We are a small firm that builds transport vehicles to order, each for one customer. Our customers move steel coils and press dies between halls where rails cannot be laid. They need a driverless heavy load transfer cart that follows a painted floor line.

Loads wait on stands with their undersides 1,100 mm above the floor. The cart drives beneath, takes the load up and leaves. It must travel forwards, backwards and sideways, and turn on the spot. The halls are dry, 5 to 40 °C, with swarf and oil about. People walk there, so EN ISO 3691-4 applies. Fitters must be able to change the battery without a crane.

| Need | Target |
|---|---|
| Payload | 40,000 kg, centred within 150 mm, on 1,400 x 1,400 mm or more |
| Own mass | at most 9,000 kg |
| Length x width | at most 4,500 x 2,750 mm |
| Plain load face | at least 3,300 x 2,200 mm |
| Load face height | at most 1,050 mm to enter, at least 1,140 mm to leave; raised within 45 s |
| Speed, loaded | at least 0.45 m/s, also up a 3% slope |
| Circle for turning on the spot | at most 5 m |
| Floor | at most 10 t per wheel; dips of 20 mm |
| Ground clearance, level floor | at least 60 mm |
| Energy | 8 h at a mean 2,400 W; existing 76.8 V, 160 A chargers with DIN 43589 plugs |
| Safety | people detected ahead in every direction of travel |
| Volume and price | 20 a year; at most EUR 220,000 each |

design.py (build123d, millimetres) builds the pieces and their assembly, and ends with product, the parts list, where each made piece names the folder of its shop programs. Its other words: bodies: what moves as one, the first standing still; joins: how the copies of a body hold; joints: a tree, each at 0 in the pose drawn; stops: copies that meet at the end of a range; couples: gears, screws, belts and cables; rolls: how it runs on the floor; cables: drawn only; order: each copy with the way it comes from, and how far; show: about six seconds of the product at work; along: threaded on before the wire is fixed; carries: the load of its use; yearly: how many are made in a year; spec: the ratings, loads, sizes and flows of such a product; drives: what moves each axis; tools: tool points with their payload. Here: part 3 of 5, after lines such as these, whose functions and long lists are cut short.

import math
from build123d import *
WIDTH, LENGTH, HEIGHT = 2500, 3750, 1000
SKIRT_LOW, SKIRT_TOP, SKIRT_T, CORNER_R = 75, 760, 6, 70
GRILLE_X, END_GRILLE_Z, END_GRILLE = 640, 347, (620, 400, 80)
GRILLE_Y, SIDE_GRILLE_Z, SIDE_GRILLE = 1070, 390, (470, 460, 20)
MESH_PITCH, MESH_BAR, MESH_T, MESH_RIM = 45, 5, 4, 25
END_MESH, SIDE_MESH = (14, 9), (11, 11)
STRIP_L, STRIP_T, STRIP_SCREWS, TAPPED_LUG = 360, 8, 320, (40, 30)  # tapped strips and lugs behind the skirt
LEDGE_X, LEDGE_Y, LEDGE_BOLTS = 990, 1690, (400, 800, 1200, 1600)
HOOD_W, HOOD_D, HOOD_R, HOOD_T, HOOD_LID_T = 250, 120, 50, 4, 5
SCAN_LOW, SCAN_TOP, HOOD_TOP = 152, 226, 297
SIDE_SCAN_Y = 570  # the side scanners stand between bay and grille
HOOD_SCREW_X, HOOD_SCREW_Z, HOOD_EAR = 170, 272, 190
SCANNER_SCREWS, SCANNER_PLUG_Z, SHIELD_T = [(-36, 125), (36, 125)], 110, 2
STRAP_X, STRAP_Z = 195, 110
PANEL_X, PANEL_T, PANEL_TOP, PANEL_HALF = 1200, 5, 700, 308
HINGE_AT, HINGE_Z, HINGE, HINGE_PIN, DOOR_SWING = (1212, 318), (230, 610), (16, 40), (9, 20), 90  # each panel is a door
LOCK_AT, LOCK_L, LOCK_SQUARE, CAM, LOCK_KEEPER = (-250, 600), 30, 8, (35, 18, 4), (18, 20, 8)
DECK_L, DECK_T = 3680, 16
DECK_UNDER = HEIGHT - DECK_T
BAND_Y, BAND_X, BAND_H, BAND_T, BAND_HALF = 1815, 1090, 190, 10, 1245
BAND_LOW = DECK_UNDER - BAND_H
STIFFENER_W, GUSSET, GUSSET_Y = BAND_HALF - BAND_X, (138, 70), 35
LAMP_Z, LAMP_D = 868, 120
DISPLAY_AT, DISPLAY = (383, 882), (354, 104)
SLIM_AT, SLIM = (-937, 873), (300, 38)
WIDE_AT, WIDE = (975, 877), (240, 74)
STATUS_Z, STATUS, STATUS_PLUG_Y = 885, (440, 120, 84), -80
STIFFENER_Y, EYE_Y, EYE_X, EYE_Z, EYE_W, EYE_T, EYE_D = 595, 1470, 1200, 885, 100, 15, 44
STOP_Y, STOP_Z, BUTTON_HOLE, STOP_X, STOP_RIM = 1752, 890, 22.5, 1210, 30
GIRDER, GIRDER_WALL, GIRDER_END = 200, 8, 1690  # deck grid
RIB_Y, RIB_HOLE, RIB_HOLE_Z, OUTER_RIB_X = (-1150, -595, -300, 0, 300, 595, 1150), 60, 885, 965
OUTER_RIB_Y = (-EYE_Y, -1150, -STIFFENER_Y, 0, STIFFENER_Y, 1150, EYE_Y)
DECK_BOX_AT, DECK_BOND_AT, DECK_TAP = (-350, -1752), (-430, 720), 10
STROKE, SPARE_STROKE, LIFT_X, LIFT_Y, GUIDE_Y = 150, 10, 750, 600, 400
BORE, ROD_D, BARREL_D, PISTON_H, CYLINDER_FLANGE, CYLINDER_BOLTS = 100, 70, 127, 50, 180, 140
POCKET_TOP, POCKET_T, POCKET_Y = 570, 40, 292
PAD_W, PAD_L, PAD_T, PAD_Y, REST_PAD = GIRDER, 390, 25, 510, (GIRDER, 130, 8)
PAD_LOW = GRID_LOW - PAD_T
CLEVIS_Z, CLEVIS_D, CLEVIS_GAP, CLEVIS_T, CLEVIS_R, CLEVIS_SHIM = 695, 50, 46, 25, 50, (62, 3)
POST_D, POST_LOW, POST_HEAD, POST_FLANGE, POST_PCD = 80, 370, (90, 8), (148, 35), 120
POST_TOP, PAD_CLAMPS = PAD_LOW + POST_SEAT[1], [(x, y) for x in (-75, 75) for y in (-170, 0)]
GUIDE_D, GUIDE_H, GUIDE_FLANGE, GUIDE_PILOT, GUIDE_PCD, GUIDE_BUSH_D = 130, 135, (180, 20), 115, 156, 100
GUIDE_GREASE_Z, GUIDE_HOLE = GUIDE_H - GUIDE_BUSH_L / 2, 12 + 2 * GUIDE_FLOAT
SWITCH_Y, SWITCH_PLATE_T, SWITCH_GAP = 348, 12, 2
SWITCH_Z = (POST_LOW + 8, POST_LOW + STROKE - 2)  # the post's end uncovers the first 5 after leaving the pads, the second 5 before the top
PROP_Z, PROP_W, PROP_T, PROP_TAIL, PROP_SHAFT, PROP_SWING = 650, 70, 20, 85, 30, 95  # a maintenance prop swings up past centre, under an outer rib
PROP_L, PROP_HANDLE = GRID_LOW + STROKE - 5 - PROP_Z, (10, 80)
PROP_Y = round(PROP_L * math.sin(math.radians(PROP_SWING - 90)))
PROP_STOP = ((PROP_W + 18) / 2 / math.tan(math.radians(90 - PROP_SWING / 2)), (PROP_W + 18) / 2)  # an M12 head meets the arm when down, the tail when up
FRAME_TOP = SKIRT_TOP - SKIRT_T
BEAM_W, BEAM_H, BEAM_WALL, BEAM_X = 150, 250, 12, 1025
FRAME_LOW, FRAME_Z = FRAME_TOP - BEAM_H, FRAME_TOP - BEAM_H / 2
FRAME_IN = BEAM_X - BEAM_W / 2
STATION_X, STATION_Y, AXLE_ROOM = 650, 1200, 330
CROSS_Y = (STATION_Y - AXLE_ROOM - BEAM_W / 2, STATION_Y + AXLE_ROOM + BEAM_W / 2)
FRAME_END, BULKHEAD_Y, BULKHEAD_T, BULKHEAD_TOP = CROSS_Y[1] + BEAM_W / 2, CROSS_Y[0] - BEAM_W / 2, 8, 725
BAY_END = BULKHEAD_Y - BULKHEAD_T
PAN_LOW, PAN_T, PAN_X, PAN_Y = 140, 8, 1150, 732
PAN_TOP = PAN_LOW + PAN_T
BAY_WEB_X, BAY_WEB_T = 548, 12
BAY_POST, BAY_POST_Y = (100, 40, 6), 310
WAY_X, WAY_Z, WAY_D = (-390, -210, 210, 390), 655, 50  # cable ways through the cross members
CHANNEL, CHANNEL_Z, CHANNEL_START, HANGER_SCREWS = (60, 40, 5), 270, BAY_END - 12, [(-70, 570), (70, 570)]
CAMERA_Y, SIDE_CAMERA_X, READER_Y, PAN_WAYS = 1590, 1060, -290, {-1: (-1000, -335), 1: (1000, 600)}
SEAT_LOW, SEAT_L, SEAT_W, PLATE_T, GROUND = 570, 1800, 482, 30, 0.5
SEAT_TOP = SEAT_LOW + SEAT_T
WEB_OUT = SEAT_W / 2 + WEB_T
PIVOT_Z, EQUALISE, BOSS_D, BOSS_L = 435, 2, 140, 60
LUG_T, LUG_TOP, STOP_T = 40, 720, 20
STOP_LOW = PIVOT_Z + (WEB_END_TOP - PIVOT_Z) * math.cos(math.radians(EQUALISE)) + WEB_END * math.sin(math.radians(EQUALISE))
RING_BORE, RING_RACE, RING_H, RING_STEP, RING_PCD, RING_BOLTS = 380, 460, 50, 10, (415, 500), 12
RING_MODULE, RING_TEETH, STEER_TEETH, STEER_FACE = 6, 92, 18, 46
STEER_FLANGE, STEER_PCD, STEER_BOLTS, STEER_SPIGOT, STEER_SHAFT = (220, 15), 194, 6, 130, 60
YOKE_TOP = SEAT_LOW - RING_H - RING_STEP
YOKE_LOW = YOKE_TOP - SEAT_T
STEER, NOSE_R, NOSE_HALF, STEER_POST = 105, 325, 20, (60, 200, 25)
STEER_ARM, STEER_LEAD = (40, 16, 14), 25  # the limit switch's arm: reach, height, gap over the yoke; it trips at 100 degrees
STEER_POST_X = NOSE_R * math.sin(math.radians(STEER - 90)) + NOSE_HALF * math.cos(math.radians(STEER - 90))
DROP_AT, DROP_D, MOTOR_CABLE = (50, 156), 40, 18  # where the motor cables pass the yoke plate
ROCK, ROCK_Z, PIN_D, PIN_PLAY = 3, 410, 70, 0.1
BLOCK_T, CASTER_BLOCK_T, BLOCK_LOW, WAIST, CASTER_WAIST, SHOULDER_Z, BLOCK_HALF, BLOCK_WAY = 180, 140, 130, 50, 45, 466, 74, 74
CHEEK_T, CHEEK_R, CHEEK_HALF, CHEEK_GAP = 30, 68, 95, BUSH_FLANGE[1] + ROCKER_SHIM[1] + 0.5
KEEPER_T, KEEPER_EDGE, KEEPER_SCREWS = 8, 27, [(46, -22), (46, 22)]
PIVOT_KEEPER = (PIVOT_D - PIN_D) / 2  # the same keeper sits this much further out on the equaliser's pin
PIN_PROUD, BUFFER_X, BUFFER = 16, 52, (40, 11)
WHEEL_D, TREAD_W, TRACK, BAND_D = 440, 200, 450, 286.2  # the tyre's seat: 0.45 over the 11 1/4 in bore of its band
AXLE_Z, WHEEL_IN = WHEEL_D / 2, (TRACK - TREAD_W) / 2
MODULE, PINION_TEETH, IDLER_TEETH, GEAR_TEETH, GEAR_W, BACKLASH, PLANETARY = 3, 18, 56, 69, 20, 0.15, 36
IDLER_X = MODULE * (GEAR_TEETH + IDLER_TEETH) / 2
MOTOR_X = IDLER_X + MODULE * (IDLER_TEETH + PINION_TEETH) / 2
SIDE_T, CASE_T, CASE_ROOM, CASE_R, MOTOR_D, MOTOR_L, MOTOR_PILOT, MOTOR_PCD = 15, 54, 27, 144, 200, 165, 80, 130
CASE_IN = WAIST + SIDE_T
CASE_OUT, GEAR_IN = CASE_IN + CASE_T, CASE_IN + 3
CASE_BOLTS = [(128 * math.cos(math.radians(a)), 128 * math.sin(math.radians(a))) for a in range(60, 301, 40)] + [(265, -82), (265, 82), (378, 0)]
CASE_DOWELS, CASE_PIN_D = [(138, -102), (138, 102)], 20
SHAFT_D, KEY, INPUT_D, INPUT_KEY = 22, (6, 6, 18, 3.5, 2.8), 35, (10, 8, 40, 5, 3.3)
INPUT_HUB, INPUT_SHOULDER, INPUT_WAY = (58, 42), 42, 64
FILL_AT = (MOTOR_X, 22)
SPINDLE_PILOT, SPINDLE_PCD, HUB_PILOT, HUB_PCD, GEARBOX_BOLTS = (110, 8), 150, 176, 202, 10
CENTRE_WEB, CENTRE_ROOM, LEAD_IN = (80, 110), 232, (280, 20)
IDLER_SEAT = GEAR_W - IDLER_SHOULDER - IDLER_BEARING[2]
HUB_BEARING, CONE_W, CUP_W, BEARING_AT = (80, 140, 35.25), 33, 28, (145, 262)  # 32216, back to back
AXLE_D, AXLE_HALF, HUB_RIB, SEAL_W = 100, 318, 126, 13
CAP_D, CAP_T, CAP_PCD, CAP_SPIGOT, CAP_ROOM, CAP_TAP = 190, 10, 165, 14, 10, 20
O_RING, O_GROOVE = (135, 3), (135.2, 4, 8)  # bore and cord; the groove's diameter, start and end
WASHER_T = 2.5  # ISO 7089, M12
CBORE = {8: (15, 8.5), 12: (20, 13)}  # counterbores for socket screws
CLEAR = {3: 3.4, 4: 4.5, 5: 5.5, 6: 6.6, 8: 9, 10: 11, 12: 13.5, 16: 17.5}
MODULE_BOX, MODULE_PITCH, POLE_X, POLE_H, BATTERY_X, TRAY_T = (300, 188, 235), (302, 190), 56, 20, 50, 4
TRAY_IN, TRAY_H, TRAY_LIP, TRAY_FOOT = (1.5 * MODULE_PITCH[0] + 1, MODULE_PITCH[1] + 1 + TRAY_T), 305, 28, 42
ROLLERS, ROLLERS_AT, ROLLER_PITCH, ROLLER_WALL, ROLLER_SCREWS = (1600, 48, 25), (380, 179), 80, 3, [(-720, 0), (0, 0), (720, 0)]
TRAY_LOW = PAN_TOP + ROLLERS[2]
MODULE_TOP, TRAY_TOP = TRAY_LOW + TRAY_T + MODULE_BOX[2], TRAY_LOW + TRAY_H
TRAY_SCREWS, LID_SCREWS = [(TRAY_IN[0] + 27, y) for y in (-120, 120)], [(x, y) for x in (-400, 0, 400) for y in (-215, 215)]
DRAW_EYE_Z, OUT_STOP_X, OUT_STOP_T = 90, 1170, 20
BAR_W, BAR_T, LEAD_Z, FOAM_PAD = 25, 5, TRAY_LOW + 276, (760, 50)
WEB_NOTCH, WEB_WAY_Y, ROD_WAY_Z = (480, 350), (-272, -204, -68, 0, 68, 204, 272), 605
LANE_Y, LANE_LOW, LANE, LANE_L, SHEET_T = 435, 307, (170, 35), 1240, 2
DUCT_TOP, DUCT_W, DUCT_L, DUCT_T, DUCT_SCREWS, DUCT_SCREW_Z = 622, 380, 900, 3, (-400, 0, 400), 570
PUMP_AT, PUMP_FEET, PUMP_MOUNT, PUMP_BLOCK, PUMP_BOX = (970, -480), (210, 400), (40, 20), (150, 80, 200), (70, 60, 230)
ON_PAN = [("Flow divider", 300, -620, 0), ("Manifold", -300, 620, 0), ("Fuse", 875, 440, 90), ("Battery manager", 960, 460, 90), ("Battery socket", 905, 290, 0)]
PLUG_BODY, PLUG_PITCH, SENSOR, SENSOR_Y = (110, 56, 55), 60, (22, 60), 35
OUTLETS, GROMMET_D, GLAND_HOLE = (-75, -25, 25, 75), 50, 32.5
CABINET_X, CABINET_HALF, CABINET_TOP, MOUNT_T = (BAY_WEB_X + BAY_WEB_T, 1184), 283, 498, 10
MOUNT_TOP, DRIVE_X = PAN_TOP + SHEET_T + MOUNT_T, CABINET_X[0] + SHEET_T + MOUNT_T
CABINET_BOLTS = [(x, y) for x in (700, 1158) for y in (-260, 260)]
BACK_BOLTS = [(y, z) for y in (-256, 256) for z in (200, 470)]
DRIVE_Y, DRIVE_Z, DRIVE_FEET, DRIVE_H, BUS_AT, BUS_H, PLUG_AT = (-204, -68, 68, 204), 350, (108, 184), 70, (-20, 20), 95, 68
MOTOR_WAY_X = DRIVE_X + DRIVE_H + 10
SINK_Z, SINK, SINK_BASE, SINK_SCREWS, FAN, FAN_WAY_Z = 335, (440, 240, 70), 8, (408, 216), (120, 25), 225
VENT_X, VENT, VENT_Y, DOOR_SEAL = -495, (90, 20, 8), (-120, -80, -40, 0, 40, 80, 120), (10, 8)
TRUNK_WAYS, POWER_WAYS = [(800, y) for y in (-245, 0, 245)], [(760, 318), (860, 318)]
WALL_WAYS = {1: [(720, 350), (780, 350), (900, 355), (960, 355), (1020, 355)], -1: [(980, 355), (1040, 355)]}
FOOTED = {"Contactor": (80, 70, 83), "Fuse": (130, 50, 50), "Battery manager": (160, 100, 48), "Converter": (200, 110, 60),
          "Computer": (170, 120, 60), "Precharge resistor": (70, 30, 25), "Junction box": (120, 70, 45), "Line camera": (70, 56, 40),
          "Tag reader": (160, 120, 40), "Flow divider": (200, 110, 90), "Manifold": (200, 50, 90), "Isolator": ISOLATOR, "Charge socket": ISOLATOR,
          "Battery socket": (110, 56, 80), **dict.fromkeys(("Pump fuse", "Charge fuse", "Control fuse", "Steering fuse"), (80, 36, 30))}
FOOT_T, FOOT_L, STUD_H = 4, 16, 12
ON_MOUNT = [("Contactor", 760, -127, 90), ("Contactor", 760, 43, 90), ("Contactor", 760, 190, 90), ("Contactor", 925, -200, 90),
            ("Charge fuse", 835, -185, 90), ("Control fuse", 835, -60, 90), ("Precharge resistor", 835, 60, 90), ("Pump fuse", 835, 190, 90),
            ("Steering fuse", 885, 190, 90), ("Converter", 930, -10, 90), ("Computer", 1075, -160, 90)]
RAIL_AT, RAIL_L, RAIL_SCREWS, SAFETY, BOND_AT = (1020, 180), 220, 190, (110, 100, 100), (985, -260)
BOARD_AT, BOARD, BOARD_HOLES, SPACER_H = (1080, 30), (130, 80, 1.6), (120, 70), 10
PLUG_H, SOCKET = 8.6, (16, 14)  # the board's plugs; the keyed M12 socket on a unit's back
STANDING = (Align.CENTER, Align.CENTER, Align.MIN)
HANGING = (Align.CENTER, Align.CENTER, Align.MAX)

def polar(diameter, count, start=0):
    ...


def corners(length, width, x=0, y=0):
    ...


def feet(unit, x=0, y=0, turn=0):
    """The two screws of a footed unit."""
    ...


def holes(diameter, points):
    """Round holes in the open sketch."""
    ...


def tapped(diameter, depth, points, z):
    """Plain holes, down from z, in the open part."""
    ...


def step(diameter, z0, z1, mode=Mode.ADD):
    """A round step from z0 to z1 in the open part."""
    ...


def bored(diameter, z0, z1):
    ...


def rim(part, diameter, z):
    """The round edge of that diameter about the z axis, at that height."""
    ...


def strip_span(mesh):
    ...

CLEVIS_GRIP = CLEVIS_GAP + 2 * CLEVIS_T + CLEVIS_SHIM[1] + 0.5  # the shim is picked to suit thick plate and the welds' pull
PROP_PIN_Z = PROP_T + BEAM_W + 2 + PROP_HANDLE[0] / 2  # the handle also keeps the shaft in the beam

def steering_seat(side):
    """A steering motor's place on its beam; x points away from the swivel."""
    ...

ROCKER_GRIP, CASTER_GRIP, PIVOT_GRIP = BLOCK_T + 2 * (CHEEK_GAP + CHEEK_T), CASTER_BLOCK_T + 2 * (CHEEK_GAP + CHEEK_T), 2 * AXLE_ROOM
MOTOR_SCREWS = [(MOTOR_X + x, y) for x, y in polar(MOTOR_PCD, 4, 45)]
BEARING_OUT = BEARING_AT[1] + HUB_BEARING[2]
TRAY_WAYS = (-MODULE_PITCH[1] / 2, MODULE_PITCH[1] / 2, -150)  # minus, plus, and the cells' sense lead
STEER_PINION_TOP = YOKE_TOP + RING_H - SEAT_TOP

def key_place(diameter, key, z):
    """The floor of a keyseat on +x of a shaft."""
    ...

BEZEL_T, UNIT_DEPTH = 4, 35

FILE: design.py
def make_status_display():
    length, height, depth = STATUS
    with BuildPart() as part:
        with BuildSketch():
            RectangleRounded(length + 2 * FOOT_L, 40, 4)
            holes(CLEAR[6], polar(length + FOOT_L, 2))
        extrude(amount=FOOT_T)
        with BuildSketch():
            RectangleRounded(length, height, 6)
        extrude(amount=depth)
        with Locations((STATUS_PLUG_Y, 0)):
            Cylinder(SOCKET[0] / 2, BAND_T + SOCKET[1], align=HANGING)
        with Locations((0, 0, depth)):  # three fields
            with GridLocations(140, 0, 3, 1):
                Box(124, height - 30, 6, mode=Mode.SUBTRACT)
    return part.part


STEM_L = 36


def stem():
    """The M22 x 1.5 stem of a panel unit, in the open part."""
    step(22, -STEM_L, 0)


def make_lamp():
    with BuildPart() as part:
        step(LAMP_D, 0, 45)
        fillet(rim(part, LAMP_D, 45), 38)
        stem()
    return part.part


def make_stop_button():
    with BuildPart() as part:
        step(30, 0, 16)
        step(40, 16, 30)
        fillet(rim(part, 40, 30), 8)
        stem()
    return part.part


def make_sounder():
    with BuildPart() as part:
        step(70, 0, 28)
        bored(40, 22, 28)
        stem()
    return part.part


def make_antenna():
    with BuildPart() as part:
        step(80, 0, 24)
        fillet(rim(part, 80, 24), 12)
        stem()
    return part.part


def make_laser_scanner():
    """z = 0 is the back; y is the height above the floor."""
    low = SKIRT_LOW + HOOD_LID_T + 8
    with BuildPart() as part:
        with BuildSketch(Plane.XZ.offset(-low)) as plan:
            Rectangle(112, 112, align=(Align.CENTER, Align.MIN))
            fillet(plan.vertices().group_by(Axis.Y)[-1], 25)
        extrude(amount=low - SCAN_LOW - 4)
        with Locations(Plane(origin=(0, SCAN_LOW + 4, 58), z_dir=(0, 1, 0))):
            Cone(44, 54, SCAN_TOP - SCAN_LOW - 6, align=STANDING)
        tapped(6, 12, SCANNER_SCREWS, 12)
    return part.part


def make_earthing_strap():
    with BuildPart() as part:
        with BuildSketch():
            with Locations((0, -STRAP_Z)):  # it touches the floor
                RectangleRounded(36, STRAP_Z + 16, 4, align=(Align.CENTER, Align.MIN))
            holes(CLEAR[6], [(0, 0)])
        extrude(amount=MESH_T)
    return part.part


# ================================================================ places, joins and order of assembly
PLACES, BODIES, JOINS, JOINTS, STOPS, COUPLES, DRIVES, WHEELS = {}, {"chassis": []}, [], [], [], [], [], []
HERE, TURNED, FLIP, BACK = Location(), Rot(0, 0, 180), Rot(180, 0, 0), Rot(0, 180, 0)
UP, DOWN, RIGHT, LEFT, FRONT, REAR = (0, 0, 1), (0, 0, -1), (1, 0, 0), (-1, 0, 0), (0, -1, 0), (0, 1, 0)
ENDS, BAYS = {"front": HERE, "rear": TURNED}, {"right": HERE, "left": TURNED}


def across(y, x=0, z=0):
    """Upright across the cart; the piece's z points to the front."""
    return Pos(x, y, z) * Plane.XZ.location


def along(x, y=0, z=0):
    """Upright along the cart; the piece's z points to the right."""
    return Pos(x, y, z) * Plane.YZ.location


def both(*places):
    return [end * place for end in ENDS.values() for place in places]


def at_each(place, points, z=0, turn=HERE):
    return [place * Pos(x, y, z) * turn for x, y in points]


def point(place, xyz=(0, 0, 0)):
    return [round(v, 3) + 0.0 for v in (place * Pos(*xyz)).position]


def heading(place, way=UP):
    return [round(v, 5) + 0.0 for v in (place * Pos(*way)).position - place.position]


def join(kind, copies, *others):
    """Joins each copy to all of the others."""
    JOINS.extend([a, b, kind] for a in copies for group in others for b in group)


def pair(kind, copies, others):
    JOINS.extend([a, b, kind] for a, b in zip(copies, others))


class Stage:
    """A group that is built aside. It notes each copy's place and body, and the step that brings it."""

    def __init__(self, name, frame=HERE, body="chassis"):
        self.name, self.frame, self.body, self.steps = name, frame, body, []

    def copy(self, piece, place, body=None):
        PLACES.setdefault(piece, []).append(self.frame * place)
        BODIES.setdefault(body or self.body, []).append(name := f"{piece}-{len(PLACES[piece])}")
        return name

    def step(self, names, way, travel):
        self.steps.append({"put": names, "from": way, "travel": travel} if self.steps else {"put": names})

    def thread_in(self, parts, path, *places):
        """Copies, or the parts of one unit, that come round corners; the path leads outward from their place."""
        names = [self.copy(piece, place) for piece in parts for place in places]
        self.steps.append({"put": names, "path": path})
        return names

    def put(self, piece, *places, way=None, own=UP, travel=60, body=None):
        """Copies that come from way in the stage's frame, or else each from its own side."""
        names, by_way = [self.copy(piece, place, body) for place in places], {}
        for name, place in zip(names, places):
            by_way.setdefault(tuple(heading(self.frame, way) if way else heading(self.frame * place, own)), []).append(name)
        for side, batch in by_way.items():
            self.step(batch, list(side), travel)
        return names

    def unit(self, parts, place, way=UP, travel=60):
        """The parts {piece: body} of one bought unit."""
        names = [self.copy(piece, place, body) for piece, body in parts.items()]
        self.step(names, heading(self.frame, way), travel)
        return names

    def take(self, other, way, travel, lift=0):
        """A finished group; with lift, it comes in that much higher and is then lowered."""
        outward = heading(self.frame, way)
        way_in = {"path": [[0, 0, lift], [travel * v for v in outward]]} if lift else {"from": outward, "travel": travel}
        self.steps += [{"group": other.name, "steps": other.steps}, {"put": ["@" + other.name], **way_in}]

    def footed(self, unit, place, travel=150, body=None, screw="Screw M5x10"):
        self.put(unit, place, travel=travel, body=body)
        self.put(screw, *at_each(place, feet(unit), FOOT_T), travel=20, body=body)

    def glands(self, wall, *places):
        self.put("Cable gland", *places, travel=110)
        self.put("Gland nut", *[place * Pos(0, 0, -wall) * FLIP for place in places], travel=12)

    def flush(self, parts, size, place):
        self.unit(dict.fromkeys(parts), place, heading(place))
        self.put("Bezel screw", *at_each(place, polar(size[0] - 14, 2), BEZEL_T), travel=20)

    def stemmed(self, unit, place, wall):
        self.put(unit, place, travel=45)
        self.put("Panel nut", place * Pos(0, 0, -wall) * FLIP, travel=36)

    def pin(self, piece, shim, face, grip, lug, keeper=0):
        """A greased pin with its shims and keeper; face is the outer face of the first lug."""
        self.put(shim, face * Pos(0, 0, -lug) * FLIP, face * Pos(0, 0, lug - grip), way=DOWN, travel=160)
        self.put(piece, face, travel=grip + 20)
        self.put("Keeper", face * Pos(keeper, 0), own=RIGHT, travel=20)
        self.put("Screw M10x20", *at_each(face * Pos(keeper, 0), KEEPER_SCREWS, KEEPER_T), travel=25)
        self.put("Grease nipple", face * Pos(0, 0, PIN_PROUD), face * Pos(0, 0, -grip - 2) * FLIP, travel=15)


def hinge(name, on, moves, place, axis=UP, **more):
    JOINTS.append({"name": name, "type": "hinge", "on": on, "moves": moves, "at": point(place), "axis": heading(place, axis), **more})


def stop(joint, at, *between):
    STOPS.append({"joint": joint, "at": at, "between": list(between)})


# Screws from M12 are of class 10.9, the others of 8.8; all are set with medium threadlocker.
# ---------------------------------------------------------------- chassis: one weldment, MAG fillet welds
cart = Stage("cart")
BEAM_FRAME = {end: turn * Pos(0, -STATION_Y) for end, turn in ENDS.items()}
BEAM_BODY = {"front": "equaliser", "rear": "chassis"}
POST_PLACES = [across(side * (WEB_OUT + STEER_POST[2] / 2), STATION_X + STEER_POST_X) for side in (-1, 1)]

pan = cart.put("Floor pan", Pos(0, 0, PAN_LOW))
bulkheads = cart.put("Bulkhead", *both(across(-BAY_END)), way=UP)
bay_webs = cart.put("Bay web", *both(along(BAY_WEB_X)), way=UP, travel=600)
join("weld", bulkheads + bay_webs, pan)
join("weld", bay_webs, bulkheads)
join("weld", cart.put("Cross tray", *both(along(0, -LANE_Y, LANE_LOW)), way=RIGHT, travel=LANE_L), bay_webs)
join("weld", cart.put("Battery stop", Pos(OUT_STOP_X, 0, PAN_TOP)), pan)
inner_members = cart.put("Cross member", *both(along(0, -CROSS_Y[0], FRAME_Z)), own=LEFT)
pair("weld", inner_members, bulkheads)
pockets = cart.put("Pocket plate", *both(Pos(LIFT_X, -GUIDE_Y, POCKET_TOP) * FLIP, Pos(LIFT_X, GUIDE_Y, POCKET_TOP - POCKET_T)), way=UP, travel=250)
join("weld", cart.put("Switch plate", across(SWITCH_PLATE_T - SWITCH_Y, LIFT_X), way=RIGHT, travel=500), pockets[:1])
side_beams = [cart.put("Side beam", end * across(0, BEAM_X, FRAME_Z), own=RIGHT, travel=200)[0] for end in ENDS.values()]
pair("weld", pockets, [bay_webs[k // 2] for k in range(4)])
pair("weld", pockets, [bulkheads[k] for k in (0, 1, 1, 0)])
pair("weld", pockets, [side_beams[k // 2] for k in range(4)])
fixed_seat = cart.put("Seat plate", BEAM_FRAME["rear"] * Pos(0, 0, SEAT_LOW), way=UP, travel=250)
fixed_webs = cart.put("Fixed web", *[BEAM_FRAME["rear"] * p for p in both(across(-SEAT_W / 2))], way=UP, travel=250)
join("weld", fixed_webs, fixed_seat, side_beams)
steering_posts = {"rear": cart.put("Steering post", *[BEAM_FRAME["rear"] * p for p in POST_PLACES], way=DOWN, travel=200)}
pair("weld", steering_posts["rear"], fixed_webs)
outer_members = cart.put("Cross member", *both(along(0, -CROSS_Y[1], FRAME_Z)), way=UP, travel=300)
join("weld", inner_members + outer_members, side_beams)
pivot_lugs = cart.put("Pivot lug", *[BEAM_FRAME["front"] * p for p in both(across(LUG_T - AXLE_ROOM, 0, PIVOT_Z))], way=DOWN, travel=250)
pair("weld", pivot_lugs, (outer_members[0], inner_members[0]))
equaliser_stops = cart.put("Equaliser stop", *[BEAM_FRAME["front"] * p for p in both(Pos(FRAME_IN, 0, STOP_LOW))], way=UP)
pair("weld", equaliser_stops, side_beams)
for members, y in zip((inner_members, outer_members), CROSS_Y):
    pair("weld", cart.put("Rest pad", *both(Pos(-LIFT_X, -y, FRAME_TOP), Pos(LIFT_X, -y, FRAME_TOP))), [members[k // 2] for k in range(4)])
pair("weld", cart.put("Beam cap", *both(across(-FRAME_END, BEAM_X, FRAME_Z), across(-FRAME_END, -BEAM_X, FRAME_Z))), [side_beams[k] for k in (0, 1, 1, 0)])
BAY_POSTS = both(*[Pos(PANEL_X - BAY_POST[0] / 2, y) for y in (-BAY_POST_Y, BAY_POST_Y)])
bay_posts = cart.put("Bay post", *BAY_POSTS, own=RIGHT, travel=120)
join("weld", bay_posts, pan)
pair("weld", bay_posts, [side_beams[k // 2] for k in range(4)])
bay_roofs = cart.put("Bay roof", *both(Pos(PANEL_X - BAY_POST[0] / 2, 0, PANEL_TOP)), own=RIGHT, travel=120)
pair("weld", bay_roofs, side_beams)
pair("weld", bay_posts, [bay_roofs[k // 2] for k in range(4)])
hinge_pins = cart.put("Hinge pin", *both(*[Pos(*HINGE_AT, z) for z in HINGE_Z]), own=RIGHT, travel=30)
pair("weld", hinge_pins, [bay_posts[k] for k in (1, 1, 3, 3)])
keeper_place = along(PANEL_X + PANEL_T - LOCK_L, BAY_POST[1] / 2 - BAY_POST_Y, LOCK_AT[1])
lock_keepers = cart.put("Lock keeper", *both(keeper_place), travel=40)
pair("weld", lock_keepers, bay_posts[::2])

for turn, member, web, ways in zip(ENDS.values(), inner_members, bay_webs, ((), WEB_WAY_Y)):
    walls = (across(BEAM_WALL - CROSS_Y[0] - BEAM_W / 2), across(-BULKHEAD_Y - BEAM_WALL) * BACK)
    join("snap", cart.put("Wall grommet", *[turn * Pos(x, 0, WAY_Z) * wall for wall in walls for x in WAY_X], travel=25), [member])
    through_web = [(y, WAY_Z) for y in ways] + [(y, ROD_WAY_Z) for y in (-LIFT_Y, LIFT_Y)]
    join("snap", cart.put("Wall grommet", *at_each(turn * along(BAY_WEB_X), through_web), travel=25), [web])
join("snap", cart.put("Pan grommet", *at_each(HERE, PAN_WAYS.values(), PAN_LOW), travel=20), pan)

# ---------------------------------------------------------------- equalising beam: the cart stands on three points
# The four cylinders' pressures give weight and centre; past 44 t or 200 mm the deck only lowers, and the cart does not drive.
beam = Stage("equalising beam", BEAM_FRAME["front"], "equaliser")
seat = beam.put("Seat plate", Pos(0, 0, SEAT_LOW))
beam_webs = beam.put("Equaliser web", *both(across(-SEAT_W / 2)))
join("weld", beam_webs, seat)
bosses = beam.put("Pivot boss", *both(across(BOSS_L - WEB_OUT, 0, PIVOT_Z)), travel=80)
pair("weld", bosses, beam_webs)
steering_posts["front"] = beam.put("Steering post", *POST_PLACES, way=DOWN, travel=120)
pair("weld", steering_posts["front"], beam_webs)
pair("press", beam.put("Equaliser bush", *both(across(-WEB_OUT, 0, PIVOT_Z) * FLIP), own=DOWN), bosses)
cart.take(beam, DOWN, 650)
cart.pin("Equaliser pin", "Pivot shim", across(-STATION_Y - AXLE_ROOM, 0, PIVOT_Z), PIVOT_GRIP, LUG_T, PIVOT_KEEPER)
hinge("equalise", "chassis", "equaliser", Pos(0, -STATION_Y, PIVOT_Z), REAR, range=[-EQUALISE, EQUALISE], holds_by="load")
stop("equalise", -EQUALISE, beam_webs[0], equaliser_stops[0])
stop("equalise", EQUALISE, beam_webs[0], equaliser_stops[1])


# ---------------------------------------------------------------- wheel units
# Each wheel's frame: z runs outward along the axle, x toward its motor.
RIGHT_SIDE = Location(Plane(origin=(0, 0, AXLE_Z), x_dir=FRONT, z_dir=RIGHT))
SIDES = {"right": RIGHT_SIDE, "left": TURNED * RIGHT_SIDE}


def press_tyre(stage, core, wheel):
    band, tyre = stage.unit({"Tyre band": wheel, "Tyre": wheel}, Pos(0, 0, WHEEL_IN), travel=TREAD_W + 20)
    join("press", [band], core)
    WHEELS.append([wheel, tyre])


def drive_side(rocker, side, name, motor):
    """Spur train, wheel gearbox and wheel on one side of a drive rocker."""
    frame, out, body = rocker.frame * side, heading(side), rocker.body
    wheel, rotor, idler, shaft = (f"{name} {what}" for what in ("wheel", "rotor", "idler", "input"))
    join("press", rocker.put("Key", side * Pos(MOTOR_X, 0) * key_place(SHAFT_D, KEY, GEAR_IN + GEAR_W / 2).location, travel=20, body=rotor), motor[1:2])
    pinion = rocker.put("Motor pinion", side * Pos(MOTOR_X, 0, GEAR_IN), body=rotor)
    join("snap", rocker.put("Gear circlip", side * Pos(MOTOR_X, 0, GEAR_IN + GEAR_W + 0.05) * TURNED, travel=20, body=rotor), motor[1:2])

    case = Stage(f"{name} gear case", frame, body)
    housing = case.put("Gear case", Pos(0, 0, CASE_IN))
    _, hub, sun = case.unit({"Gearbox spindle": body, "Gearbox hub": wheel, "Gearbox input": shaft}, HERE, travel=80)
    case.put("Screw M12x35", *at_each(HERE, polar(SPINDLE_PCD, GEARBOX_BOLTS), CASE_IN + CASE_ROOM + CBORE[12][1], FLIP), travel=80)
    join("press", case.put("Input key", key_place(INPUT_D, INPUT_KEY, GEAR_IN + INPUT_HUB[1] / 2).location, travel=9, body=shaft), [sun])
    gear = case.put("Input gear", Pos(0, 0, GEAR_IN), own=DOWN, body=shaft)
    join("snap", case.put("Input circlip", Pos(0, 0, GEAR_IN - 0.05) * TURNED * FLIP, travel=20, body=shaft), [sun])
    case.put("Fill plug", Pos(*FILL_AT, CASE_OUT), travel=20)
    join("press", case.put("Idler pin", Pos(IDLER_X, 0), own=DOWN), housing)
    idling = Stage(f"{name} idler set", frame * Pos(IDLER_X, 0, GEAR_IN), idler)
    middle = idling.put("Idler gear", Rot(0, 0, 180 / IDLER_TEETH))
    _, outer = idling.unit({"Idler inner ring": body, "Idler outer ring": idler}, Pos(0, 0, IDLER_SEAT), DOWN, 30)
    join("snap", idling.put("Bore circlip", Pos(0, 0, IDLER_SEAT - 0.05) * FLIP, travel=20), middle)
    join("press", [outer], middle)
    case.take(idling, DOWN, 60)
    case.put("Idler spacer", Pos(IDLER_X, 0, CASE_IN), own=DOWN, travel=30)
    join("press", case.put("Dowel", *at_each(HERE, CASE_DOWELS, CASE_IN - 10), own=DOWN, travel=30), housing)
    rocker.take(case, out, 80)
    rocker.put("Screw M12x55", *at_each(side, CASE_BOLTS, CASE_OUT - CBORE[12][1]), travel=70)

    tyred = Stage(f"{name} tyred wheel", frame, wheel)
    press_tyre(tyred, tyred.put("Wheel centre", Pos(0, 0, WHEEL_IN)), wheel)
    rocker.take(tyred, out, TREAD_W + 30)
    rocker.put("Screw M12x55", *at_each(side, polar(HUB_PCD, GEARBOX_BOLTS), WHEEL_IN + CENTRE_WEB[1]), travel=160, body=wheel)

    for moves, x in ((wheel, 0), (shaft, 0), (idler, IDLER_X), (rotor, MOTOR_X)):
        hinge(moves, body, moves, frame * Pos(x, 0, TRACK / 2 if moves == wheel else GEAR_IN + GEAR_W / 2))
    COUPLES.extend([{"follows": shaft, "drive": wheel, "ratio": -PLANETARY, "between": [sun, hub], "unit": True},
                    {"follows": idler, "drive": shaft, "ratio": -GEAR_TEETH / IDLER_TEETH, "between": middle + gear},
                    {"follows": rotor, "drive": idler, "ratio": -IDLER_TEETH / PINION_TEETH, "between": pinion + middle}])
    # 16 Nm at 3,000 rpm through 138:1 at 89%: 1,950 Nm at 21.7 rpm, 0.5 m/s.
    DRIVES.append({"joint": wheel, "by": motor[:2], "rated": 1950, "peak": 3900, "speed": 130, "brake": True})


def drive_rocker(name, frame):
    rocker = Stage(f"{name} axle", frame, f"{name} rocker")
    block = rocker.put("Rocker block", across(BLOCK_T / 2, 0, ROCK_Z))
    join("weld", rocker.put("Rocker plate", *[side * Pos(0, 0, WAIST) for side in SIDES.values()]), block)
    join("press", rocker.put("Pivot bush", *both(across(-BLOCK_T / 2, 0, ROCK_Z) * FLIP), own=DOWN), block)
    motors = []
    for hand, side in SIDES.items():
        parts = {"Motor stator": None, "Motor rotor": f"{name} {hand} rotor", "Motor brake": None, "Motor encoder": None}
        motors.append(rocker.unit(parts, side * Pos(MOTOR_X, 0, WAIST), heading(side, DOWN), 150))
        rocker.put("Screw M8x20", *at_each(side, MOTOR_SCREWS, CASE_IN - CBORE[8][1]), travel=40)
    for (hand, side), motor in zip(SIDES.items(), motors):
        drive_side(rocker, side, f"{name} {hand}", motor)
    return rocker, block


def caster_rocker(name, frame):
    rocker = Stage(f"{name} axle", frame, f"{name} rocker")
    block = rocker.put("Caster block", across(CASTER_BLOCK_T / 2, 0, ROCK_Z))
    join("press", rocker.put("Pivot bush", *both(across(-CASTER_BLOCK_T / 2, 0, ROCK_Z) * FLIP), own=DOWN), block)
    join("press", rocker.put("Caster axle", along(0, 0, AXLE_Z), travel=AXLE_HALF + 70), block)
    for hand, side in SIDES.items():
        wheel = f"{name} {hand} wheel"
        hub, bearing = Stage(f"{name} {hand} hub", frame * side, wheel), {"Bearing cone": rocker.body, "Bearing cup": wheel}
        core = hub.put("Caster hub", Pos(0, 0, WHEEL_IN))
        press_tyre(hub, core, wheel)
        inner = hub.unit(bearing, Pos(0, 0, BEARING_AT[0]), DOWN, 80)
        outer = hub.unit(bearing, Pos(0, 0, BEARING_OUT) * FLIP, travel=80)
        join("press", [inner[1], outer[1]] + hub.put("Hub seal", Pos(0, 0, WHEEL_IN), own=DOWN, travel=30), core)
        rocker.take(hub, heading(side), TREAD_W + 10)
        rocker.put("Locknut", side * Pos(0, 0, BEARING_OUT), travel=50)
        cap = Stage(f"{name} {hand} cap", frame * side * Pos(0, 0, WHEEL_IN + TREAD_W) * FLIP, wheel)
        cap.put("Hub cap", HERE)
        cap.put("Cap seal", Pos(0, 0, sum(O_GROOVE[1:]) / 2), travel=40)
        rocker.take(cap, heading(side), 60)
        rocker.put("Screw M8x20", *at_each(side, polar(CAP_PCD, 6), WHEEL_IN + TREAD_W + CAP_T), travel=30, body=wheel)
        hinge(wheel, rocker.body, wheel, frame * side * Pos(0, 0, TRACK / 2))
    return rocker, block


def wheel_unit(name, frame, carrier, driven):
    """Yoke, slewing ring and rocking axle, bolted under an axle beam. Gives the yoke plate and the geared race."""
    yoke, grip = Stage(f"{name} unit", frame, f"{name} yoke"), ROCKER_GRIP if driven else CASTER_GRIP
    plate = yoke.put("Drive yoke plate" if driven else "Caster yoke plate", Pos(0, 0, YOKE_LOW))
    join("weld", yoke.put("Yoke cheek", *both(across(CHEEK_T - grip / 2, 0, ROCK_Z)), way=DOWN), plate)
    race, _ = yoke.unit({"Geared race": None, "Geared inner race": carrier}, Pos(0, 0, YOKE_TOP))
    yoke.put("Screw M16x55", *at_each(HERE, polar(RING_PCD[1], RING_BOLTS), YOKE_LOW, FLIP), travel=70)
    buffers = yoke.put("Rocker buffer", *at_each(HERE, polar(2 * BUFFER_X, 2), YOKE_LOW, FLIP), travel=30)
    if driven:
        join("snap", yoke.put("Yoke grommet", *both(Pos(*DROP_AT, YOKE_LOW)), travel=40), plate)
    hinge(f"{name} swivel", carrier, yoke.body, frame * Pos(0, 0, YOKE_TOP + RING_H / 2), **({"range": [-STEER, STEER]} if driven else {}))
    hinge(f"{name} rock", yoke.body, f"{name} rocker", frame * Pos(0, 0, ROCK_Z), REAR, range=[-ROCK, ROCK], holds_by="load")
    rocker, block = (drive_rocker if driven else caster_rocker)(name, frame)
    yoke.take(rocker, DOWN, 200)
    yoke.pin("Rocker pin" if driven else "Caster pin", "Rocker shim", across(-grip / 2, 0, ROCK_Z), grip, CHEEK_T)
    stop(f"{name} rock", -ROCK, block[0], buffers[0])
    stop(f"{name} rock", ROCK, block[0], buffers[1])
    cart.take(yoke, DOWN, 500)
    cart.put("Screw M16x55", *at_each(frame, polar(RING_PCD[0], RING_BOLTS), SEAT_TOP), travel=200, body=carrier)
    return plate[0], race


def steering(name, seat, carrier, race):
    """A gearmotor on the beam, whose pinion turns a unit's slewing ring."""
    shaft = f"{name} steering"
    motor, pinion = cart.copy("Steering motor", seat, carrier), cart.copy("Steering pinion", seat * Rot(0, 0, 180 / STEER_TEETH), shaft)
    cart.step([motor, pinion], list(UP), 260)
    cart.put("Screw M12x35", *at_each(seat, polar(STEER_PCD, STEER_BOLTS, 30), STEER_FLANGE[1]), travel=45, body=carrier)
    hinge(shaft, carrier, shaft, seat * Pos(0, 0, STEER_PINION_TOP - STEER_FACE / 2))
    COUPLES.append({"follows": shaft, "drive": f"{name} swivel", "ratio": -RING_TEETH / STEER_TEETH, "between": [pinion, race]})
    # 4.8 Nm at 3,000 rpm through 315:1 at 90% and 92:18 at 96%: 6.6 kNm at 11 degrees a second.
    # At rest under full load, a unit's two tyres and its ring ask 4.6 kNm at a floor friction of 0.8.
    DRIVES.append({"joint": f"{name} swivel", "by": [motor, pinion], "rated": 6600, "peak": 9900, "speed": 11, "brake": True})


# The casters have no trail: like the drive units they are steered into line, so the driven wheels overcome only rolling resistance.
for end, frame in BEAM_FRAME.items():
    carrier = BEAM_BODY[end]
    switches = [frame * Pos(STATION_X + STEER_POST_X - STEER_LEAD, p.position.Y, YOKE_TOP) for p in POST_PLACES]
    cart.put("Proximity switch", *[p * Pos(0, 0, SWITCH_GAP) for p in switches], travel=45, body=carrier)
    cart.put("Switch nut", *[p * Pos(0, 0, sum(STEER_ARM[1:])) for p in switches], travel=45, body=carrier)
    cart.footed("Junction box", frame * Pos(0, 0, SEAT_TOP) * Rot(0, 0, 90), 200, carrier)
    nose, drive_race = wheel_unit(f"{end} drive", frame * Pos(STATION_X, 0), carrier, True)
    _, caster_race = wheel_unit(f"{end} caster", frame * Pos(-STATION_X, 0), carrier, False)
    for kind, side, race in (("drive", 1, drive_race), ("caster", -1, caster_race)):
        steering(f"{end} {kind}", frame * Pos(0, 0, SEAT_TOP) * steering_seat(side), carrier, race)
    stop(f"{end} drive swivel", STEER, nose, steering_posts[end][0])
    stop(f"{end} drive swivel", -STEER, nose, steering_posts[end][1])


# ---------------------------------------------------------------- guides, sensors and fixed units in the chassis
def through_bay(x, y, z):
    """The way out from a place in the chassis: up or down by z, to the cart's middle line, and out through the nearer bay."""
    return [[0, 0, z], [0, -y, 0], [math.copysign(WIDTH / 2 + 150, x) - x, 0, 0]]


GUIDES, CYLINDERS = corners(2 * LIFT_X, 2 * GUIDE_Y), corners(2 * LIFT_X, 2 * LIFT_Y)
for x, y in GUIDES:
    guide = Stage(f"guide at {x:.0f}, {y:.0f}", Pos(x, y, POCKET_TOP) * (HERE if y > 0 else TURNED))
    housing = guide.put("Guide housing", HERE)
    join("press", guide.put("Guide bush", Pos(0, 0, GUIDE_H) * FLIP, way=UP, travel=140), housing)
    guide.put("Grease nipple", across(-GUIDE_D / 2, 0, GUIDE_GREASE_Z), travel=15)
    cart.take(guide, UP, 220)
    # These screws are tightened from below once the deck is in, and its posts have centred the housings.
    for piece, z in (("Washer M12", -POCKET_T), ("Screw M12x60", -POCKET_T - WASHER_T)):
        cart.thread_in([piece], through_bay(x, y, -100), *at_each(guide.frame, polar(GUIDE_PCD, 4, 45), z, FLIP))
deck_switches = [across(-GUIDE_Y + POST_D / 2 + SWITCH_GAP, LIFT_X, z) * BACK for z in SWITCH_Z]
cart.put("Proximity switch", *deck_switches, travel=150)
cart.put("Switch nut", *[p * Pos(0, 0, GUIDE_Y - POST_D / 2 - SWITCH_GAP - SWITCH_Y + SWITCH_PLATE_T) for p in deck_switches], travel=150)
for unit, x, y, _ in ON_PAN[:2]:
    cart.footed(unit, Pos(x, y, PAN_TOP), 100)
DIVIDER = Pos(*ON_PAN[0][1:3], PAN_TOP)
cart.put("Pressure sensor", *at_each(DIVIDER, [(x, SENSOR_Y) for x in OUTLETS], FOOTED["Flow divider"][2]), travel=20)
for unit, x, y, turn in ON_PAN[2:]:  # main fuse, battery manager and battery plug lie just behind the right door
    place = Pos(x, y, PAN_TOP) * Rot(0, 0, turn)
    cart.thread_in([unit] + ["Battery plug"] * (unit == "Battery socket"), through_bay(x, y, 40), place)
    cart.thread_in(["Screw M5x10"], through_bay(x, y, 180), *at_each(place, feet(unit), FOOT_T))
cart.footed("Tag reader", Pos(0, READER_Y, PAN_LOW) * FLIP, 50)
for end, turn in ENDS.items():
    duct, lengthwise = Stage(f"{end} camera boom", turn), Pos(0, 0, CHANNEL_Z) * Rot(0, 0, -90)
    join("weld", duct.put("Cable channel", lengthwise), duct.put("Channel hanger", across(-FRAME_END)))
    duct.footed("Line camera", lengthwise * Pos(CAMERA_Y, 0) * FLIP, 50)
    cart.take(duct, heading(turn, FRONT), FRAME_END - CHANNEL_START + 20)
    cart.put("Screw M8x20", *at_each(turn * across(-FRAME_END), HANGER_SCREWS, BULKHEAD_T), travel=30)
    cart.footed("Line camera", turn * Pos(SIDE_CAMERA_X, 0, PAN_LOW) * Rot(0, 0, 90) * FLIP, 50)

for turn in ENDS.values():
    cart.put("Cable tray", turn * across(0, -BAY_WEB_X, DUCT_TOP), own=RIGHT, travel=30)
    cart.put("Screw M6x12", *[turn * along(DUCT_T - BAY_WEB_X, y, DUCT_SCREW_Z) for y in DUCT_SCREWS], travel=DUCT_W + 60)

# ---------------------------------------------------------------- maintenance props: with the deck up, a handle in each bay swings one under it
for hand, turn in BAYS.items():
    axis = turn * along(FRAME_IN - 1 - PROP_T, -PROP_Y, PROP_Z) * TURNED
    prop = Stage(f"{hand} prop set", axis, f"{hand} prop")
    arm, shaft = prop.put("Prop arm", HERE), prop.put("Prop shaft", HERE)
    join("weld", shaft, arm)
    rest = cart.put("Screw M12x20", axis * Pos(*PROP_STOP, PROP_T + 1) * FLIP, travel=30)
    cart.take(prop, heading(turn, LEFT), PROP_PIN_Z + 20)
    handle = axis * Pos(-PROP_HANDLE[1] / 2, 0, PROP_PIN_Z) * Rot(0, 90, 0)
    join("press", cart.put("Prop handle", handle, travel=70, body=prop.body), shaft)
    hinge(prop.body, "chassis", prop.body, axis * Pos(0, 0, PROP_T + BEAM_W / 2), DOWN, range=[0, PROP_SWING], after={"lift": STROKE}, holds_by="hand")
    stop(prop.body, 0, arm[0], rest[0])
    stop(prop.body, PROP_SWING, arm[0], rest[0])

# ---------------------------------------------------------------- power unit, in the corner beside the right bay
pump = Pos(*PUMP_AT, PAN_TOP + PUMP_MOUNT[1])
cart.put("Pump mount", *at_each(pump, corners(*PUMP_FEET), -PUMP_MOUNT[1]), travel=20)
cart.thread_in(["Power unit"], through_bay(*PUMP_AT, 24), pump)
cart.thread_in(["Screw M8x20"], through_bay(*PUMP_AT, 30), *at_each(pump, corners(*PUMP_FEET), 8))

# ---------------------------------------------------------------- battery: six modules in series; unplugged, it rolls out through the right bay at a pull of 60 N
for turn in ENDS.values():
    track = Pos(ROLLERS_AT[0], 0, PAN_TOP) * turn * Pos(0, ROLLERS_AT[1])
    cart.put("Roller track", track, way=RIGHT, travel=ROLLERS[0] + 60)
    cart.put("Screw M6x10", *at_each(track, ROLLER_SCREWS, ROLLER_WALL), travel=40)
battery = Stage("battery", Pos(BATTERY_X, 0, TRAY_LOW))
tray = battery.put("Battery tray", along(0))
tray_front = battery.put("Battery front", across(0, TRAY_IN[0]), own=RIGHT)
join("weld", tray_front + battery.put("Battery back", TURNED * across(0, TRAY_IN[0]), own=RIGHT), tray)
join("weld", battery.put("Draw eye", across(STRIP_T / 2, TRAY_IN[0] + TRAY_T, DRAW_EYE_Z), own=RIGHT), tray_front)
join("press", battery.put("Clinch nut", *at_each(HERE, LID_SCREWS, TRAY_H - TRAY_T, FLIP), travel=10), tray)
MODULES = [(i * MODULE_PITCH[0], j * MODULE_PITCH[1] / 2) for j in (-1, 1) for i in (-1, 0, 1)]
POLE_TOP, END_POLE_X = MODULE_TOP + POLE_H, MODULE_PITCH[0] + POLE_X
battery.put("Battery module", *at_each(HERE, MODULES, TRAY_T), travel=TRAY_H + 10)
links = at_each(HERE, corners(*MODULE_PITCH), POLE_TOP - TRAY_LOW) + [Pos(-END_POLE_X, 0, POLE_TOP - TRAY_LOW) * Rot(0, 0, 90)]
battery.put("Battery link", *links)
battery.put("Screw M8x20", *[p for link in links for p in at_each(link, polar(MODULE_PITCH[1], 2), BAR_T)],
            *at_each(Pos(END_POLE_X, 0), polar(MODULE_PITCH[1], 2, 90), POLE_TOP - TRAY_LOW), travel=70)
battery.glands(TRAY_T, *[along(TRAY_IN[0] + TRAY_T, y, LEAD_Z - TRAY_LOW) for y in TRAY_WAYS])
lid = Stage("lid set", battery.frame)
cover = lid.put("Battery lid", Pos(0, 0, TRAY_H))
join("glue", lid.put("Battery pad", Pos(POLE_X, 0, MODULE_TOP - TRAY_LOW), own=DOWN), cover)
battery.take(lid, UP, 90)
battery.put("Screw M6x12", *at_each(HERE, LID_SCREWS, TRAY_H + TRAY_T), travel=20)
cart.take(battery, RIGHT, 1700)
cart.put("Battery chock", Pos(BATTERY_X + TRAY_SCREWS[0][0], 0, PAN_TOP), way=RIGHT)
cart.put("Screw M8x40", *at_each(battery.frame, TRAY_SCREWS, TRAY_T), travel=45)
cart.put("Washer M12", Pos(OUT_STOP_X, 0, PAN_TOP + OUT_STOP_T), travel=10)
cart.put("Screw M12x20", Pos(OUT_STOP_X, 0, PAN_TOP + OUT_STOP_T + WASHER_T), travel=30)

# ---------------------------------------------------------------- cabinet: its two wired plates go in, and come out, through the left bay
cabinet = Stage("cabinet", TURNED)
shell = cabinet.put("Cabinet shell", along(0, 0, PAN_TOP))
back = cabinet.put("Cabinet end", along(CABINET_X[0]), own=DOWN)
roof = cabinet.put("Cabinet roof", Pos(0, 0, CABINET_TOP))
join("weld", back + roof, shell)
join("weld", roof, back)
cart.take(cabinet, LEFT, 660)
for side, ways in WALL_WAYS.items():
    wall = TURNED * across(side * CABINET_HALF)
    join("snap", cart.put("Grommet", *at_each(wall, ways, 0, BACK if side > 0 else HERE), travel=12), shell)
join("snap", cart.put("Grommet", *at_each(TURNED, TRUNK_WAYS, CABINET_TOP), travel=20), roof)
cart.glands(SHEET_T, *at_each(TURNED * across(-CABINET_HALF - SHEET_T), POWER_WAYS), *at_each(TURNED, [(MOTOR_WAY_X, y) for y in DRIVE_Y], CABINET_TOP + SHEET_T))

drives = Stage("drive set", TURNED * along(DRIVE_X))
drives.put("Drive plate", Pos(0, 0, -MOUNT_T))
drives.put("Motor drive", *at_each(HERE, [(y, DRIVE_Z) for y in DRIVE_Y]))
drives.put("Screw M6x16", *[p for y in DRIVE_Y for p in at_each(HERE, corners(*DRIVE_FEET, y, DRIVE_Z), 8)], travel=25)
drives.put("Bus bar", *at_each(HERE, [(0, DRIVE_Z + v) for v in BUS_AT], BUS_H), travel=20)
drives.put("Screw M8x20", *at_each(HERE, [(y, DRIVE_Z + v) for y in DRIVE_Y for v in BUS_AT], BUS_H + BAR_T), travel=30)
sink = Pos(0, SINK_Z, -MOUNT_T) * FLIP
drives.put("Heat sink", sink)
drives.put("Screw M6x16", *at_each(sink, corners(*SINK_SCREWS), SINK_BASE), travel=25)
cart.take(drives, LEFT, 760)
cart.put("Screw M8x20", *at_each(drives.frame, BACK_BOLTS), travel=30)

gear = Stage("switchgear", TURNED * Pos(0, 0, MOUNT_TOP))
gear.put("Mounting plate", Pos(0, 0, -MOUNT_T))
for unit, x, y, turn in ON_MOUNT:
    gear.footed(unit, Pos(x, y) * Rot(0, 0, turn), screw="Screw M5x12")
rail = gear.put("Rail", Pos(*RAIL_AT), travel=120)
gear.put("Screw M5x10", *at_each(Pos(*RAIL_AT), polar(RAIL_SCREWS, 2), 1), travel=20)
gear.put("Board spacer", *at_each(Pos(*BOARD_AT), corners(*BOARD_HOLES)), travel=20)
gear.put("Output board", Pos(*BOARD_AT, SPACER_H), travel=120)
gear.put("Screw M3x8", *at_each(Pos(*BOARD_AT), corners(*BOARD_HOLES), SPACER_H + BOARD[2]), travel=15)
gear.put("Screw M6x8", Pos(*BOND_AT), travel=20)
cart.take(gear, LEFT, 540)
cart.put("Screw M8x20", *at_each(gear.frame, CABINET_BOLTS), travel=30)
join("snap", cart.thread_in(["Safety controller"], [[0, 0, 30], [-320, 0, 0]], gear.frame * Pos(*RAIL_AT)), rail)
join("glue", cart.put("Door seal", TURNED * along(CABINET_X[1] - DOOR_SEAL[1])), shell, roof)

# ---------------------------------------------------------------- skirts: with the deck up and on its props, each half unbolts and draws off endwise
# Each half has a scanner on its end and one on a long side: the front half's looks right, the rear half's left.
SCANNERS_AT = [Pos(0, -LENGTH / 2), Pos(WIDTH / 2, -SIDE_SCAN_Y) * Rot(0, 0, 90)]

for end, turn in ENDS.items():
    skirt, inside = Stage(f"{end} skirt", turn), across(SKIRT_T - LENGTH / 2)
    middle = skirt.put("End skirt", HERE)
    sides = skirt.put("Side skirt", HERE, way=REAR) + skirt.put("Left side skirt", HERE, way=REAR)
    ledge = skirt.put("End ledge", Pos(0, -LEDGE_Y, FRAME_TOP), way=UP)
    ledges = skirt.put("Side ledge", Pos(0, 0, FRAME_TOP), Pos(0, 0, SKIRT_TOP) * BACK, way=UP)
    join("weld", sides + ledge, middle)
    join("weld", ledges, ledge)
    pair("weld", ledges, sides)
    guards, walls = skirt.put("Scanner guard", *SCANNERS_AT, own=FRONT), middle + sides[:1]
    floors = skirt.put("Hood plate", *[at * Pos(0, 0, SKIRT_LOW) for at in SCANNERS_AT], way=DOWN)
    pair("weld", guards, walls)
    pair("weld", floors, guards)
    pair("weld", floors, walls)
    grilles = [("End grille", END_MESH, inside * Pos(x, END_GRILLE_Z) * BACK, middle) for x in (-GRILLE_X, GRILLE_X)]
    grilles += [("Side grille", SIDE_MESH, along(WIDTH / 2 - SKIRT_T, -GRILLE_Y, SIDE_GRILLE_Z) * BACK, sides[:1]),
                ("Side grille", SIDE_MESH, along(SKIRT_T - WIDTH / 2, -GRILLE_Y, SIDE_GRILLE_Z), sides[1:])]
    strap = inside * Pos(STRAP_X, STRAP_Z) * BACK
    for _, mesh, place, wall in grilles:
        join("weld", skirt.put("Grille strip", *at_each(place, polar(strip_span(mesh), 2, 90)), travel=30), wall)
    for _, _, place, wall in grilles[2:]:
        join("weld", skirt.put("Grille bar", place, travel=30), wall)
    join("weld", skirt.put("Strap lug", strap, travel=30), middle)
    hood_screws = [(-HOOD_SCREW_X, HOOD_SCREW_Z), (HOOD_SCREW_X, HOOD_SCREW_Z)]
    for at, wall in zip(SCANNERS_AT, walls):
        join("weld", skirt.put("Hood lug", *at_each(at * across(SKIRT_T), hood_screws, 0, BACK), travel=30), [wall])
    for k, (piece, mesh, place, _) in enumerate(grilles):
        skirt.put(piece, place * Pos(0, 0, STRIP_T), travel=30)
        screws = corners(STRIP_SCREWS, strip_span(mesh))
        if k == 1:  # ahead of the drive unit
            skirt.put("Splash guard", place * Pos(0, 0, STRIP_T + MESH_T), travel=30)
            skirt.put("Screw M6x12", *at_each(place, screws[::2], STRIP_T + MESH_T + SHEET_T), travel=20)
            screws = screws[1::2]
        skirt.put("Screw M6x10", *at_each(place, screws, STRIP_T + MESH_T), travel=20)
    skirt.put("Earthing strap", strap * Pos(0, 0, STRIP_T), travel=30)
    skirt.put("Screw M6x10", strap * Pos(0, 0, STRIP_T + MESH_T), travel=20)
    for at, way, look in zip(SCANNERS_AT, (FRONT, RIGHT), ("end", "side")):
        face = at * across(0)
        skirt.put("Glare shield", face, way=UP, travel=90)
        skirt.put("Laser scanner", face * Pos(0, 0, SHIELD_T), way=UP, travel=170)
        skirt.put("Screw M6x16", *at_each(at * across(SKIRT_T), SCANNER_SCREWS, 0, BACK), travel=25)
        hood = Stage(f"{end} {look} hood", turn * at)
        wrap = hood.put("Scanner hood", HERE)
        join("weld", hood.put("Hood plate", Pos(0, 0, HOOD_TOP - HOOD_LID_T)), wrap)
        skirt.take(hood, way, 140)
        skirt.put("Hood screw", *at_each(face, hood_screws, HOOD_T), travel=20)
    cart.take(skirt, UP, 820)
    cart.put("Screw M12x20", *at_each(turn, [(x, -y) for x in (-BEAM_X, BEAM_X) for y in LEDGE_BOLTS], SKIRT_TOP), travel=30)

# ---------------------------------------------------------------- deck: one weldment, MAG fillet welds
deck = Stage("deck set", body="deck")
deck_plate = deck.put("Deck plate", Pos(0, 0, DECK_UNDER))
girders = deck.put("Deck girder", *both(across(0, LIFT_X, DECK_UNDER - GIRDER / 2)), way=DOWN)
ribs = deck.put("Middle rib", *[across(y + BAND_T / 2) for y in RIB_Y], way=DOWN, travel=220)
end_ribs = deck.put("End rib", *both(across(-GIRDER_END)), way=DOWN, travel=220)
join("weld", girders + ribs + end_ribs, deck_plate)
join("weld", ribs + end_ribs, girders)
side_bands, SHORT_EDGES, GUSSET_SLOPE = [], [], Pos(0, 0, -GUSSET[1]) * Rot(0, -math.degrees(math.atan2(GUSSET[1], GUSSET[0])), 0)

for turn, girder in zip(ENDS.values(), girders):
    outer_ribs = deck.put("Outer rib", *[turn * across(y + BAND_T / 2, OUTER_RIB_X) for y in OUTER_RIB_Y], way=DOWN, travel=220)
    side_bands += (band := deck.put("Side band", turn * along(BAND_X - BAND_T), way=DOWN, travel=240))
    join("weld", outer_ribs, deck_plate, [girder], band)
    join("weld", band, deck_plate, end_ribs)
    stiffeners = [turn * across(y + DECK_T / 2, BAND_X, DECK_UNDER - BAND_H / 2) for y in (-STIFFENER_Y, STIFFENER_Y)]
    join("weld", band + deck_plate, fins := deck.put("Stiffener", *stiffeners, way=DOWN, travel=240))
    SHORT_EDGES += [(fin, turn * Pos(BAND_X, y, BAND_LOW)) for fin, y in zip(fins, (-STIFFENER_Y, STIFFENER_Y))]
    for y in (-EYE_Y, EYE_Y):
        eye = Stage(f"lifting eye {len(PLACES.get('Eye plate', [])) + 1}", turn * Pos(0, y, EYE_Z - EYE_T), "deck")
        shelf = eye.put("Eye plate", Pos(EYE_X, 0))
        gussets = eye.put("Eye gusset", *[across(v + BAND_T / 2, BAND_X) for v in (-GUSSET_Y, GUSSET_Y)], way=DOWN)
        SHORT_EDGES += [(gusset, eye.frame * Pos(BAND_X, v) * GUSSET_SLOPE) for gusset, v in zip(gussets, (-GUSSET_Y, GUSSET_Y))]
        join("weld", gussets + eye.put("Eye ring", Pos(EYE_X, 0, EYE_T)), shelf)
        deck.take(eye, heading(turn, RIGHT), 180)
        join("weld", shelf + gussets, band)
join("weld", end_bands := deck.put("End band", *both(across(BAND_T - BAND_Y))), deck_plate, side_bands)
STOPS_AT = both(*[along(STOP_X, y, STOP_Z) for y in (-STOP_Y, STOP_Y)])
join("weld", deck_plate, stop_brackets := deck.put("Stop bracket", *STOPS_AT))
pair("weld", stop_brackets, [end_bands[k] for k in (0, 1, 1, 0)])
for x, y in CYLINDERS:
    pad = deck.put("Lift pad", Pos(x, math.copysign(PAD_Y, y), PAD_LOW) * (HERE if y > 0 else TURNED), way=DOWN)
    join("weld", pad, [girders[x < 0]])
    join("weld", deck.put("Clevis lug", *[Pos(x, y) * p for p in both(along(CLEVIS_GAP / 2, 0, CLEVIS_Z))], way=DOWN), pad)
pair("glue", deck.put("End edge", *both(Pos(0, BAND_T / 2 - BAND_Y, BAND_LOW)), way=DOWN), end_bands)
pair("glue", deck.put("Side edge", *both(Pos(BAND_X - BAND_T / 2, 0, BAND_LOW) * Rot(0, 0, 90)), way=DOWN), side_bands)
for steel, root in SHORT_EDGES:
    join("glue", deck.put("Short edge", root * Pos(STIFFENER_W / 2, 0), way=DOWN), [steel])
for place in STOPS_AT:
    deck.stemmed("Stop button", place, BAND_T)
deck.put("Screw M6x8", Pos(*DECK_BOND_AT, DECK_UNDER) * FLIP, travel=240)
for turn in ENDS.values():
    deck.footed("Junction box", turn * Pos(*DECK_BOX_AT, DECK_UNDER) * FLIP, 240)
    face = turn * across(-BAND_Y)
    deck.stemmed("Lamp", face * Pos(0, LAMP_Z), BAND_T)
    for piece, size, at in (("Direction display", DISPLAY, DISPLAY_AT), ("Slim indicator", SLIM, SLIM_AT), ("Wide indicator", WIDE, WIDE_AT)):
        deck.flush([piece], size, face * Pos(*at))
    deck.put("Status display", status := turn * along(BAND_X, 0, STATUS_Z), travel=180)
    deck.put("Screw M6x12", *at_each(status, polar(STATUS[0] + FOOT_L, 2), FOOT_T), travel=25)
cylinders = []
for (x, y), (_, guide_y) in zip(CYLINDERS, GUIDES):
    post = Stage(f"post at {x:.0f}, {guide_y:.0f}", Pos(x, guide_y, POST_TOP) * FLIP, "deck")
    flange = post.put("Post flange", HERE)
    join("press", post.put("Guide post", HERE, own=DOWN, travel=POST_TOP - POST_LOW + 10), flange)
    deck.take(post, DOWN, 60)
    deck.put("Screw M12x35", *at_each(post.frame, polar(POST_PCD, 4, 45), POST_FLANGE[1] - CBORE[12][1]))
    cylinders.append(deck.unit({"Cylinder barrel": "chassis", "Cylinder rod": "deck"}, Pos(x, y, POCKET_TOP), DOWN, 140))
    pin = deck.put("Clevis pin", place := along(x - CLEVIS_GAP / 2 - CLEVIS_T, y, CLEVIS_Z), own=DOWN, travel=120)
    deck.put("Clevis shim", place * Pos(0, 0, CLEVIS_GAP + 2 * CLEVIS_T), travel=20)
    join("snap", deck.put("Circlip", place * Pos(0, 0, CLEVIS_GRIP + 0.05), travel=20), pin)
cart.take(deck, UP, 620)
flange_bolts = [p for x, y in CYLINDERS for p in corners(CYLINDER_BOLTS, CYLINDER_BOLTS, x, y)]
cart.put("Screw M16x65", *at_each(HERE, flange_bolts, POCKET_TOP - POCKET_T, FLIP), travel=70)
JOINTS.append({"name": "lift", "type": "slide", "on": "chassis", "moves": "deck", "at": [LIFT_X, GUIDE_Y, POCKET_TOP + GUIDE_H / 2], "axis": list(UP), "range": [0, STROKE]})
stop("lift", 0, girders[0], "Rest pad-2")
stop("lift", STROKE, *cylinders[0])
# Four pistons of 100 give 503 kN at 160 bar and 628 kN at the relief valve's 200; 8 L/min lifts 4.2 mm a second.
# The empty deck weighs only 6.5 bar, too little to turn the flow divider, so the pump drives it down by the rod sides, at 30 bar at most.
# Each of the divider's outlets has its own relief, at 210 bar: it guards that 250 bar cylinder, and lets the other three catch up at the top.
# The cart is craned by its eyes with the deck right up, so that the chassis hangs on the glands and not on oil.
# The "brake" is the holding valve on each cylinder
DRIVES.append({"joint": "lift", "by": cylinders[0], "rated": 503000, "peak": 628000, "speed": 4.2, "brake": True})
